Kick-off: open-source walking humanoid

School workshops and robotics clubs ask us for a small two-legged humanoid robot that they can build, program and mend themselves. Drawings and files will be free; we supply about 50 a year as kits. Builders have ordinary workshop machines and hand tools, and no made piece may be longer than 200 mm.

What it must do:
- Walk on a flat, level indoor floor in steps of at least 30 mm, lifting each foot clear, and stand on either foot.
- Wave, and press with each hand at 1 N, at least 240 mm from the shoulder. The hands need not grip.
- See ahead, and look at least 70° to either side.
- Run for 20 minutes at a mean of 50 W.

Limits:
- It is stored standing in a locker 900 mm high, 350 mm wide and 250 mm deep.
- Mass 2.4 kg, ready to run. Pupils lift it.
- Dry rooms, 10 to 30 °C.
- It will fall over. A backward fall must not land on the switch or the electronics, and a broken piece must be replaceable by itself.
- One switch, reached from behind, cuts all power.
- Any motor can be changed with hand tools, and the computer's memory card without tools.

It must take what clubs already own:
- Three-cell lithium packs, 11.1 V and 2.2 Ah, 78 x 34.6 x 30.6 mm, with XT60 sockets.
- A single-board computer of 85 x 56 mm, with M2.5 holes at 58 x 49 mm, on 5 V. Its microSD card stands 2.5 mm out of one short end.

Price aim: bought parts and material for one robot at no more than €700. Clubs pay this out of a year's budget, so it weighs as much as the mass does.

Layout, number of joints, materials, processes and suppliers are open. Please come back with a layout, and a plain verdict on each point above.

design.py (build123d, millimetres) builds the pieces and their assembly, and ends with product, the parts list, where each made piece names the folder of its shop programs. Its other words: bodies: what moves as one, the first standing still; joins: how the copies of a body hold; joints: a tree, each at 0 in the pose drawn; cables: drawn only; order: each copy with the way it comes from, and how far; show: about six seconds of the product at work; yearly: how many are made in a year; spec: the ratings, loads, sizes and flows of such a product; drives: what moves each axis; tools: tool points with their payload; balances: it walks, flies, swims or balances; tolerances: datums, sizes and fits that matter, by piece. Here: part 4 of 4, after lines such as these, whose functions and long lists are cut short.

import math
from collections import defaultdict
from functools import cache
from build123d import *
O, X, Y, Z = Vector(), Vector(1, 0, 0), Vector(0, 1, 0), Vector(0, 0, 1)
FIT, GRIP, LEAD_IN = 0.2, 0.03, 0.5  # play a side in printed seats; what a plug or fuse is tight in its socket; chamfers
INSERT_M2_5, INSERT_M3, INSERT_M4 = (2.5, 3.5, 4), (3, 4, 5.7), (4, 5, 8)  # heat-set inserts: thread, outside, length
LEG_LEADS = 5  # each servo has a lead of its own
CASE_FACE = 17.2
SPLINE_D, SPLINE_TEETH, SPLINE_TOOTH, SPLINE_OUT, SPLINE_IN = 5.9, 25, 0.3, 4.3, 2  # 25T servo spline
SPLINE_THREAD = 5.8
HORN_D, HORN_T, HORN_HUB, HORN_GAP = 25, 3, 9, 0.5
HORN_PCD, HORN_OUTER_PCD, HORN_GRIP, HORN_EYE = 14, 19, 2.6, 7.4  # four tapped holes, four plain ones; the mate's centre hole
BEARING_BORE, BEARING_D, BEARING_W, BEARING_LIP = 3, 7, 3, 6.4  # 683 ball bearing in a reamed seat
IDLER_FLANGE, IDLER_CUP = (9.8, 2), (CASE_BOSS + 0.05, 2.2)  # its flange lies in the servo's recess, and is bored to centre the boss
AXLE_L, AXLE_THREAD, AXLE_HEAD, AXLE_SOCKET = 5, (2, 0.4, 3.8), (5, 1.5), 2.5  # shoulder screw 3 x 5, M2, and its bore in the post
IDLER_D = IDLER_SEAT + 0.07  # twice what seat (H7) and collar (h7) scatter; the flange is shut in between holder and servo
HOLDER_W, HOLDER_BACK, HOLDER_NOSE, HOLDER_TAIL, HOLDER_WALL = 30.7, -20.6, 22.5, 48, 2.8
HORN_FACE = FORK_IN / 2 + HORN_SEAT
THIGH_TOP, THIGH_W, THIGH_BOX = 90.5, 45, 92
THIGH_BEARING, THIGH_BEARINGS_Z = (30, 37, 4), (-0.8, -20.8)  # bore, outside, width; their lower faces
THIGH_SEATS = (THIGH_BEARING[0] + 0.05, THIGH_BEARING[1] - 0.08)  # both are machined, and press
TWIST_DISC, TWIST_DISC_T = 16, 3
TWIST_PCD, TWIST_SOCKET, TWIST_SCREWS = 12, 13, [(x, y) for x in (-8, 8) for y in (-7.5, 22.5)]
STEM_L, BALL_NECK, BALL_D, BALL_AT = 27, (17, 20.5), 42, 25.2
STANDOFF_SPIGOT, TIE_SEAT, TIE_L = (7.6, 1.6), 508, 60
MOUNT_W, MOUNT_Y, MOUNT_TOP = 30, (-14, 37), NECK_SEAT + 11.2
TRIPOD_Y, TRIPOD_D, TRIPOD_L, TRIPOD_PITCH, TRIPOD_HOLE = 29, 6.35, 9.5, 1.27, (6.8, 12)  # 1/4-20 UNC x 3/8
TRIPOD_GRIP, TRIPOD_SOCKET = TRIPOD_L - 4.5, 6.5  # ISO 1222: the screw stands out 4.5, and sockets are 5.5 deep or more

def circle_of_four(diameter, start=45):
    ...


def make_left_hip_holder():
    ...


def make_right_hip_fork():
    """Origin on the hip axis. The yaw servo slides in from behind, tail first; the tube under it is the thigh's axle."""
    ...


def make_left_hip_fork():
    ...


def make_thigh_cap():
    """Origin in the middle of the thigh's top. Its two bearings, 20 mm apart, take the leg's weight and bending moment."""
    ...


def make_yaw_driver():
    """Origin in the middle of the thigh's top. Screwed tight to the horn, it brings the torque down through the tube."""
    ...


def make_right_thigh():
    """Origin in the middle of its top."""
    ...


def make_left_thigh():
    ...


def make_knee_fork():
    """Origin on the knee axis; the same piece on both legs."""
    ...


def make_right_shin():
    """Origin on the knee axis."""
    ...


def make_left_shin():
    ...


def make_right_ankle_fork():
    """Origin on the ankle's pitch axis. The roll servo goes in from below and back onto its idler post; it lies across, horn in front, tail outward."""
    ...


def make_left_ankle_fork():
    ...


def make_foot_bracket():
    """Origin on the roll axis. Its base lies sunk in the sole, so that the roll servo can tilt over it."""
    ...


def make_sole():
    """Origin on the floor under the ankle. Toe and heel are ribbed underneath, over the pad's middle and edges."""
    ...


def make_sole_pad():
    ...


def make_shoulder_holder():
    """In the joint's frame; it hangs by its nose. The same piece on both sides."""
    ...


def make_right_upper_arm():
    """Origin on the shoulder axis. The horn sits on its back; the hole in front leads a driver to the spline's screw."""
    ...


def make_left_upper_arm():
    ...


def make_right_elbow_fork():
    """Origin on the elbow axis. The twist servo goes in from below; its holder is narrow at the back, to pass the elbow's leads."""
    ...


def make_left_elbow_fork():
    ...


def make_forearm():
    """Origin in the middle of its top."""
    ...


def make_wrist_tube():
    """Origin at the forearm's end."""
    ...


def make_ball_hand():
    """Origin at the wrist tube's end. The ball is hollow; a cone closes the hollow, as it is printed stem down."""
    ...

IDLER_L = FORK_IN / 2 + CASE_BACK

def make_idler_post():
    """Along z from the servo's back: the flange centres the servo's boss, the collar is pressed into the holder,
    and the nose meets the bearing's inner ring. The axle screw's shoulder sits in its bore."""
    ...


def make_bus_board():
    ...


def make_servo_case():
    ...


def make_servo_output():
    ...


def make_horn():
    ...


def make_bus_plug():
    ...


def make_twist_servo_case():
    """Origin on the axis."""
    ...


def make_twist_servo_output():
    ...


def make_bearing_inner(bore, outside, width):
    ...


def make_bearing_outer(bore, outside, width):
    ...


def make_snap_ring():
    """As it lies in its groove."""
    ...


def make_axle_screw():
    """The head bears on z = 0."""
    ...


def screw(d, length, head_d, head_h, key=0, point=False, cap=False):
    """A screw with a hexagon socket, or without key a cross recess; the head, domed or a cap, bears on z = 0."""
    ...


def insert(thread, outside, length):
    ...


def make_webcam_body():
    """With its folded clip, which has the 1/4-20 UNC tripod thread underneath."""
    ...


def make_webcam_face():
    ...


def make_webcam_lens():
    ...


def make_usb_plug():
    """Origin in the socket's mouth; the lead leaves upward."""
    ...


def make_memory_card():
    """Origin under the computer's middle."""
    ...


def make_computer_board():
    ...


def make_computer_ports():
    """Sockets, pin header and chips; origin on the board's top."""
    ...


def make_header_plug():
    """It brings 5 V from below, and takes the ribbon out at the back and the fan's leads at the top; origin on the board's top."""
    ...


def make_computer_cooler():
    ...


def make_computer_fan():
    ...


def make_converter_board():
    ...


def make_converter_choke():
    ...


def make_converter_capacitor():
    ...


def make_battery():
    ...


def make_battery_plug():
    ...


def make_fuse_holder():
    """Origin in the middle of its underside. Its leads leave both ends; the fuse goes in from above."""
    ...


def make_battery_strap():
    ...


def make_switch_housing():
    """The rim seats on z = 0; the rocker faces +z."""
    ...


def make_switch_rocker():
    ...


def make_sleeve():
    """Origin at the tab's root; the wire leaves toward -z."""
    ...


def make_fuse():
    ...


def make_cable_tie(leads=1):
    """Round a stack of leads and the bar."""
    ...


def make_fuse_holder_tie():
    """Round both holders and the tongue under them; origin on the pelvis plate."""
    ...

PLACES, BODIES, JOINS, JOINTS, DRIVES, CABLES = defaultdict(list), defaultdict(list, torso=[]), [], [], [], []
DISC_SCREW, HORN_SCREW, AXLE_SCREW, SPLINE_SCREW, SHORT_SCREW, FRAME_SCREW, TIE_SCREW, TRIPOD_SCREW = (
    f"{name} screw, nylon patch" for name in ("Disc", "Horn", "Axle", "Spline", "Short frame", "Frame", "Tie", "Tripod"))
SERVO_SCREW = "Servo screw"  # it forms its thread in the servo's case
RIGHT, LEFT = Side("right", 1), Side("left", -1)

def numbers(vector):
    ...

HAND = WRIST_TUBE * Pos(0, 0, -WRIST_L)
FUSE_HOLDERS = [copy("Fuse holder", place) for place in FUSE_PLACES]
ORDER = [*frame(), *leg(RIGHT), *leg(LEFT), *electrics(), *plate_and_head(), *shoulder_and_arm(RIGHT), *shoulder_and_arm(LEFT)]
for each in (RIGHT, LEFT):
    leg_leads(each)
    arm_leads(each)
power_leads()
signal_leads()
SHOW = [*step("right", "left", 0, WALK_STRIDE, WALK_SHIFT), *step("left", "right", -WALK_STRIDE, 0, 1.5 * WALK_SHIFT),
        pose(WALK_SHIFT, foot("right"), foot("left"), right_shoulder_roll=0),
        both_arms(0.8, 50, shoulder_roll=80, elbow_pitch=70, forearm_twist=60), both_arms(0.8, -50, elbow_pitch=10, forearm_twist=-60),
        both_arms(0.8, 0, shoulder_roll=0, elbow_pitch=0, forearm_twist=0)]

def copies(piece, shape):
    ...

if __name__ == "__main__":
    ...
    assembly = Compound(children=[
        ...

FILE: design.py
        *copies("Left hip holder", make_left_hip_holder()),  # Left hip holder
        *copies("Right hip fork", make_right_hip_fork()),  # Right hip fork
        *copies("Left hip fork", make_left_hip_fork()),  # Left hip fork
        *copies("Right thigh", make_right_thigh()),  # Right thigh
        *copies("Left thigh", make_left_thigh()),  # Left thigh
        *copies("Right shin", make_right_shin()),  # Right shin
        *copies("Left shin", make_left_shin()),  # Left shin
        *copies("Right ankle fork", make_right_ankle_fork()),  # Right ankle fork
        *copies("Left ankle fork", make_left_ankle_fork()),  # Left ankle fork
        *copies("Right upper arm", make_right_upper_arm()),  # Right upper arm
        *copies("Left upper arm", make_left_upper_arm()),  # Left upper arm
        *copies("Right elbow fork", make_right_elbow_fork()),  # Right elbow fork
        *copies("Left elbow fork", make_left_elbow_fork()),  # Left elbow fork
        *copies("Thigh cap", make_thigh_cap()),  # Thigh cap
        *copies("Yaw driver", make_yaw_driver()),  # Yaw driver
        *copies("Knee fork", make_knee_fork()),  # Knee fork
        *copies("Foot bracket", make_foot_bracket()),  # Foot bracket
        *copies("Sole", make_sole()),  # Sole
        *copies("Sole pad", make_sole_pad()),  # Sole pad
        *copies("Shoulder holder", make_shoulder_holder()),  # Shoulder holder
        *copies("Forearm", make_forearm()),  # Forearm
        *copies("Wrist tube", make_wrist_tube()),  # Wrist tube
        *copies("Ball hand", make_ball_hand()),  # Ball hand
        *copies("Idler post", make_idler_post()),  # Idler post
        *copies("Bus board", make_bus_board()),  # Bus board
        *copies("Leg servo case", make_servo_case()),  # Leg servo case
        *copies("Leg servo output", make_servo_output()),  # Leg servo output
        *copies("Servo case", make_servo_case()),  # Servo case
        *copies("Servo output", make_servo_output()),  # Servo output
        *copies("Horn", make_horn()),  # Horn
        *copies("Twist servo case", make_twist_servo_case()),  # Twist servo case
        *copies("Twist servo output", make_twist_servo_output()),  # Twist servo output
        *copies("Bus plug", make_bus_plug()),  # Bus plug
        *copies("Webcam body", make_webcam_body()),  # Webcam body
        *copies("Webcam face", make_webcam_face()),  # Webcam face
        *copies("Webcam lens", make_webcam_lens()),  # Webcam lens
        *copies("USB plug", make_usb_plug()),  # USB plug
        *copies("Computer board", make_computer_board()),  # Computer board
        *copies("Computer ports", make_computer_ports()),  # Computer ports
        *copies("Memory card", make_memory_card()),  # Memory card
        *copies("Header plug", make_header_plug()),  # Header plug
        *copies("Computer cooler", make_computer_cooler()),  # Computer cooler
        *copies("Computer fan", make_computer_fan()),  # Computer fan
        *copies("Converter board", make_converter_board()),  # Converter board
        *copies("Converter choke", make_converter_choke()),  # Converter choke
        *copies("Converter capacitor", make_converter_capacitor()),  # Converter capacitor
        *copies("Battery", make_battery()),  # Battery
        *copies("Battery plug", make_battery_plug()),  # Battery plug
        *copies("Battery strap", make_battery_strap()),  # Battery strap
        *copies("Switch housing", make_switch_housing()),  # Switch housing
        *copies("Switch rocker", make_switch_rocker()),  # Switch rocker
        *copies("Sleeve", make_sleeve()),  # Sleeve
        *copies("Fuse holder", make_fuse_holder()),  # Fuse holder
        *copies("Leg fuse", make_fuse()),  # Leg fuse
        *copies("Servo fuse", make_fuse()),  # Servo fuse
        *copies("Cable tie", make_cable_tie()),  # Cable tie
        *copies("Arm cable tie", make_cable_tie(2)),  # Arm cable tie
        *copies("Leg cable tie", make_cable_tie(LEG_LEADS)),  # Leg cable tie
        *copies("Thigh cable tie", make_cable_tie(3)),  # Thigh cable tie
        *copies("Shin cable tie", make_cable_tie(2)),  # Shin cable tie
        *copies("Fuse holder tie", make_fuse_holder_tie()),  # Fuse holder tie
        *copies("Bearing inner ring", make_bearing_inner(BEARING_BORE, BEARING_D, BEARING_W)),  # Bearing inner ring
        *copies("Bearing outer ring", make_bearing_outer(BEARING_BORE, BEARING_D, BEARING_W)),  # Bearing outer ring
        *copies("Thigh bearing inner ring", make_bearing_inner(*THIGH_BEARING)),  # Thigh bearing inner ring
        *copies("Thigh bearing outer ring", make_bearing_outer(*THIGH_BEARING)),  # Thigh bearing outer ring
        *copies("Snap ring", make_snap_ring()),  # Snap ring
        *copies(SERVO_SCREW, screw(2, 6, 3.8, 1.66, point=True)),  # Servo screw
        *copies(DISC_SCREW, screw(2, 6, 4, 1.6)),  # Disc screw, nylon patch
        *copies(HORN_SCREW, screw(2.5, 6, 4.7, 1.4, key=1.5)),  # Horn screw, nylon patch
        *copies(SPLINE_SCREW, screw(3, 6, 5.7, 1.65, key=2)),  # Spline screw, nylon patch
        *copies(SHORT_SCREW, screw(3, 8, 5.7, 1.65, key=2)),  # Short frame screw, nylon patch
        *copies(FRAME_SCREW, screw(3, 10, 5.7, 1.65, key=2)),  # Frame screw, nylon patch
        *copies(AXLE_SCREW, make_axle_screw()),  # Axle screw, nylon patch
        *copies(TIE_SCREW, screw(4, TIE_L, 7, 4, key=3, cap=True)),  # Tie screw, nylon patch
        *copies(TRIPOD_SCREW, screw(TRIPOD_D, TRIPOD_L, 11.1, 3.4, key=4)),  # Tripod screw, nylon patch
        *copies("Tapping screw", screw(2.9, 13, 5.5, 2.4, point=True)),  # Tapping screw
        *copies("Hand screw", screw(2.9, 16, 5.5, 2.4, point=True)),  # Hand screw
        *copies("Insert M2.5", insert(*INSERT_M2_5)),  # Insert M2.5
        *copies("Insert M3", insert(*INSERT_M3)),  # Insert M3
        *copies("Insert M4", insert(*INSERT_M4)),  # Insert M4
    ])

GREY, DARK, BLACK = "#515153 plastic", "#3b3b3d plastic", "black plastic"
PRINTS = {GREY: ["Pelvis plate", "Standoff", "Post", "Cross rail", "Shoulder plate", "Neck holder", "Head mount",
                 "Shoulder holder", "Forearm", "Wrist tube", "Ball hand", "Knee fork",
                 *[f"{side} {piece}" for side in ("Right", "Left")
                   for piece in ("hip holder", "hip fork", "thigh", "shin", "ankle fork", "upper arm", "elbow fork")]],
          DARK: ["Deck", "Right tray", "Left tray", "Switch bracket", "Guard pillar", "Thigh cap", "Yaw driver", "Foot bracket", "Sole"]}
LONG_PLATES = ("Pelvis plate", "Shoulder plate")  # in ABS, which is lighter, their corners would lift from the bed
LEG_SERVO = "serial bus servo 45.2 x 24.7 x 35, 12 V, 2.9 N m, 1:345 steel gears, magnetic encoder (STS3215 size)"
SERVO = "serial bus servo 45.2 x 24.7 x 35, 7.4 V, 1.9 N m, 1:345 steel gears, magnetic encoder (STS3215 size)"
TWIST_SERVO = "compact serial bus servo 34 x 20 x 23, 7.4 V, 1 N m, metal gears, magnetic encoder"
WEBCAM = "USB webcam 1080p, 5 V 1 W, with folding clip"
COMPUTER_UNIT = "single-board computer 85 x 56, 5 V 8 W"
COOLER = "heat sink with fan 5 V 0.5 W and adhesive thermal pad"
CONVERTER = "adjustable step-down converter module 48 x 45, 6 to 20 V in, 20 A peak"
ROCKER = "KCD4 snap-in rocker switch, two poles of 30 A"
THIGH_BEARING_NAME = "thin section ball bearing 6706 2RS, 30 x 37 x 4, 0.95 kN static"
TIE = "nylon cable tie 2.5 x 100, 80 N, drawn tight round a flat bar"
POST_FACE, POST_COLLAR, POST_BORE = [(IDLER_D + IDLER_FLANGE[0]) / 4, 0, 0], [IDLER_D / 2, 0, HOLDER_WALL / 2], [BEARING_BORE / 2, 0, IDLER_L - 1]
CAP_SEATS, PIVOT_SEATS = ([[d / 2, 0, z + THIGH_BEARING[2] / 2 - below] for z in THIGH_BEARINGS_Z] for d, below in zip(THIGH_SEATS[::-1], (0, THIGH_TOP)))


def tapped(d, pitch, mouths, way, depth):
    return [{"male": False, "d": d, "pitch": pitch, "from": numbers(p), "to": numbers(Vector(p) + way * depth)} for p in mouths]


def bought(name, material, finish, grams, **more):
    return {"bought": name, "material": material, "finish": finish, "grams": grams, **more}


product = {
    "name": "Proto-1 open-source bipedal humanoid robot",
    "yearly": 50,
    "pieces": {
        **{name: {"folder": name.lower().replace(" ", "_"), "material": "PETG" if name in LONG_PLATES else "ABS", "finish": finish}
           for finish, names in PRINTS.items() for name in names},
        "Idler post": {"folder": "idler_post", "material": "free-cutting steel 11SMnPb30", "finish": "blackened steel",
                       "threads": tapped(*AXLE_THREAD[:2], [(0, 0, IDLER_L - AXLE_SOCKET)], -Z, IDLER_L - AXLE_SOCKET + IDLER_FLANGE[1] - IDLER_CUP[1])},
        "Sole pad": {"folder": "sole_pad", "material": "rubber", "finish": "black rubber"},
        "Bus board": {"folder": "bus_board", "material": "FR4", "finish": "green plastic"},
        **{f"{kind} case": bought(name, "PA6-GF30", "#38393b plastic", 54) for kind, name in (("Leg servo", LEG_SERVO), ("Servo", SERVO))},
        **{f"{kind} output": bought(name, "steel", "steel", 0.9, threads=tapped(3, 0.5, [(CASE_FACE + SPLINE_OUT, 0, 0)], -X, SPLINE_THREAD))
           for kind, name in (("Leg servo", LEG_SERVO), ("Servo", SERVO))},
        "Horn": bought("servo disc horn 25 mm, 25T spline, aluminium", "aluminium", "#19191b paint", 3.7,
                           threads=tapped(2.5, 0.45, [(HORN_FACE, y, z) for y, z in circle_of_four(HORN_PCD)], -X, HORN_T)),

        "Twist servo case": bought(TWIST_SERVO, "PA6-GF30", "#38393b plastic", 21),
        "Twist servo output": bought(TWIST_SERVO, "aluminium", "#19191b paint", 2,
                           threads=tapped(2, 0.4, [(x, y, -TWIST_DISC_T) for x, y in circle_of_four(TWIST_PCD)], Z, TWIST_DISC_T - FIT)),
        "Bus plug": bought("keyed 3-pin servo bus plug (Molex 5264), 2.5 mm pitch, 3 A, on its lead", "PA6", "white plastic", 0.3),
        "Bearing inner ring": {"bought": "BEARING 683"},
        "Bearing outer ring": {"bought": "BEARING 683"},
        "Thigh bearing inner ring": bought(THIGH_BEARING_NAME, "bearing steel 100Cr6", "steel", 3),
        "Thigh bearing outer ring": bought(THIGH_BEARING_NAME, "bearing steel 100Cr6", "steel", 4.6),
        "Snap ring": bought("flat wire snap ring for shafts SW 30, 2.3 x 1.5, groove 29 x 1.6", "spring steel", "blackened steel", 2.6, flexible=True),
        "Webcam body": bought(WEBCAM, "ABS", "#45464a plastic", 66,
                           threads=tapped(TRIPOD_D, TRIPOD_PITCH, [(0, TRIPOD_Y, MOUNT_TOP)], Z, TRIPOD_SOCKET)),
        "Webcam face": bought(WEBCAM, "acrylic", "#050506 plastic", 7),
        "Webcam lens": bought(WEBCAM, "glass", "#2e3f63 plastic", 2),
        "USB plug": bought("angled USB-A plug, moulded on the webcam's lead", "PVC", BLACK, 6),
        "Computer board": bought(COMPUTER_UNIT, "FR4", "#2f5a3c plastic", 30),
        "Computer ports": bought(COMPUTER_UNIT, "PBT-GF30", "#0c0c0e plastic", 16),
        "Memory card": bought("microSD card 32 GB", "PC", BLACK, 0.25),
        "Header plug": bought("40-way header plug, 2.54 mm pitch, with hood", "PBT-GF30", "#0c0c0e plastic", 5),
        "Computer cooler": bought(COOLER, "aluminium", "#434345 paint", 38),
        "Computer fan": bought(COOLER, "PBT-GF30", "#202022 plastic", 6),
        "Converter board": bought(CONVERTER, "FR4", "#27406e plastic", 17),
        "Converter choke": bought(CONVERTER, "ferrite", "#48484a paint", 20),
        "Converter capacitor": bought(CONVERTER, "aluminium", "#0c0c0e plastic", 4),
        "Battery": bought("lithium polymer battery 3S 11.1 V 2.2 Ah 25 C, with 40 A protection board, thermistor, XT60 and balance sockets", "lithium polymer", DARK, 175),
        "Battery plug": bought("XT60 plug, keyed, 30 A", "PA6", "yellow plastic", 4),
        "Fuse holder": bought("in-line mini blade fuse holder, 32 V 30 A, moulded on its leads", "PVC", BLACK, 6),
        "Battery strap": bought("hook-and-loop battery strap 20 x 200", "fabric", "#303032 fabric", 3),
        "Switch housing": bought(ROCKER, "pa66", BLACK, 10.9),
        "Switch rocker": bought(ROCKER, "pa66", BLACK, 3.6),
        "Sleeve": bought("heat-shrink sleeve 9 mm, 3:1", "polyolefin", BLACK, 0.2),
        "Leg fuse": bought("mini blade fuse 25 A", "PA6", "white plastic", 0.5),
        "Servo fuse": bought("mini blade fuse 15 A", "PA6", "blue plastic", 0.5),
        **{name: bought(TIE, "pa66", BLACK, 0.1) for name in ("Cable tie", "Arm cable tie", "Leg cable tie", "Thigh cable tie", "Shin cable tie")},
        "Fuse holder tie": bought("nylon cable tie 2.5 x 160, 80 N", "pa66", BLACK, 0.3),
        AXLE_SCREW: bought("precision shoulder screw 3 x 5, M2, low head, ground shoulder", "steel", "blackened steel", 0.55,
                           threads=[{"male": True, "d": AXLE_THREAD[0], "pitch": AXLE_THREAD[1],
                                     "from": [0, 0, -AXLE_L], "to": [0, 0, -AXLE_L - AXLE_THREAD[2]]}]),
        TRIPOD_SCREW: bought("button head screw 1/4-20 UNC x 3/8", "steel", "blackened steel", 3.8,
                           threads=[{"male": True, "d": TRIPOD_D, "pitch": TRIPOD_PITCH, "from": [0, 0, 0], "to": [0, 0, -TRIPOD_L]}]),
        SPLINE_SCREW: {"bought": "ISO7380 M3x6", "finish": "zinc steel"},
        **{name: {"bought": size, "finish": "blackened steel"} for name, size in {
            SERVO_SCREW: "TAPPING 2x6", DISC_SCREW: "ISO7045 M2x6", HORN_SCREW: "ISO7380 M2.5x6",
            SHORT_SCREW: "ISO7380 M3x8", FRAME_SCREW: "ISO7380 M3x10", TIE_SCREW: "ISO4762 M4x60",
            "Tapping screw": "TAPPING 2.9x13", "Hand screw": "TAPPING 2.9x16"}.items()},
        "Insert M2.5": {"bought": "INSERT M2.5x4"},
        "Insert M3": {"bought": "INSERT M3x5.7"},
        "Insert M4": {"bought": "INSERT M4x8"},
    },
    "tolerances": {"Idler post": {"general": "ISO 2768-fH", "datums": [POST_FACE, POST_COLLAR],
                                  "features": [{"at": POST_COLLAR, "size": "h7"}, {"at": POST_BORE, "size": "H7"}]},
                   "Thigh cap": {"datums": [CAP_SEATS[0]], "features": [{"at": at, "size": "H8"} for at in CAP_SEATS]},
                   **{f"{side} hip fork": {"datums": [PIVOT_SEATS[0]], "features": [{"at": at, "size": "h8"} for at in PIVOT_SEATS]}
                      for side in ("Right", "Left")}},
    "bodies": BODIES,
    "joins": JOINS,
    "joints": JOINTS,
    "drives": DRIVES,
    "tools": [{"on": f"Ball hand-{k}", "at": numbers(side.point(HAND, (0, 0, -BALL_AT))), "payload_kg": 0.1}
              for k, side in enumerate((RIGHT, LEFT), 1)],
    "balances": True,  # it walks; the servos have no brakes, and it sinks down without power
    # Rails. The battery (3S, 2.2 Ah, 55 A; protection 40 A) gives 4.5 A on average, and 38 A if all 17 servos stall at once.
    # From the XT60 plug each of two plus leads passes an in-line fuse holder and a pole of the rocker switch, which is the stop and cuts all.
    #   11.1 V, 25 A   inner pole, 14 AWG, to J1 of the bus board: ten leg servos (9 A rated, 25 A at stall) and the left converter
    #   7.4 V, 20 A    outer pole (fuse 15 A), right converter, 16 AWG, to J2: arms and neck (5.4 A rated, 15.5 A at stall)
    #   5 V, 3 A       J4 (fuse 3 A), left converter, yellow twin lead, to the header plug; from there the fan's two leads, and the webcam (USB)
    #   3.3 V, 20 mA   regulator on the bus board, for its line driver and its inertial sensor
    # Motors: each servo holds its own driver, magnetic encoder and current, voltage and temperature sensors. It draws 0.9 A at its
    # rated torque and 2.5 A at stall (twist servo 0.5 and 1.5), and lets go after two seconds of that. There are no brakes.
    # No servo feeds another: each has its own 3 A fuse and three-core lead (plus, ground, data). The legs' leads end in SPOX plugs (J5 to J14,
    # 11.1 V), those of each arm and of the neck in Micro-Fit plugs (J15 to J17, 7.4 V): no plug enters a socket of the other rail.
    # The leg servos report the battery's voltage: the computer warns at 10.5 V, and crouches and halts at 10.
    # Signals: a ribbon from the computer's header to J3 of the bus board carries the serial port (servo commands and encoder
    # readings) and I2C (inertial sensor); the webcam's black lead ends in the USB plug. The computer boots from its memory card.
    "cables": CABLES,
    "order": ORDER,
    "show": SHOW,
    "spec": {"grams": 2400, "volts": 11.1, "watts": 50, "run_hours": 0.33},
}
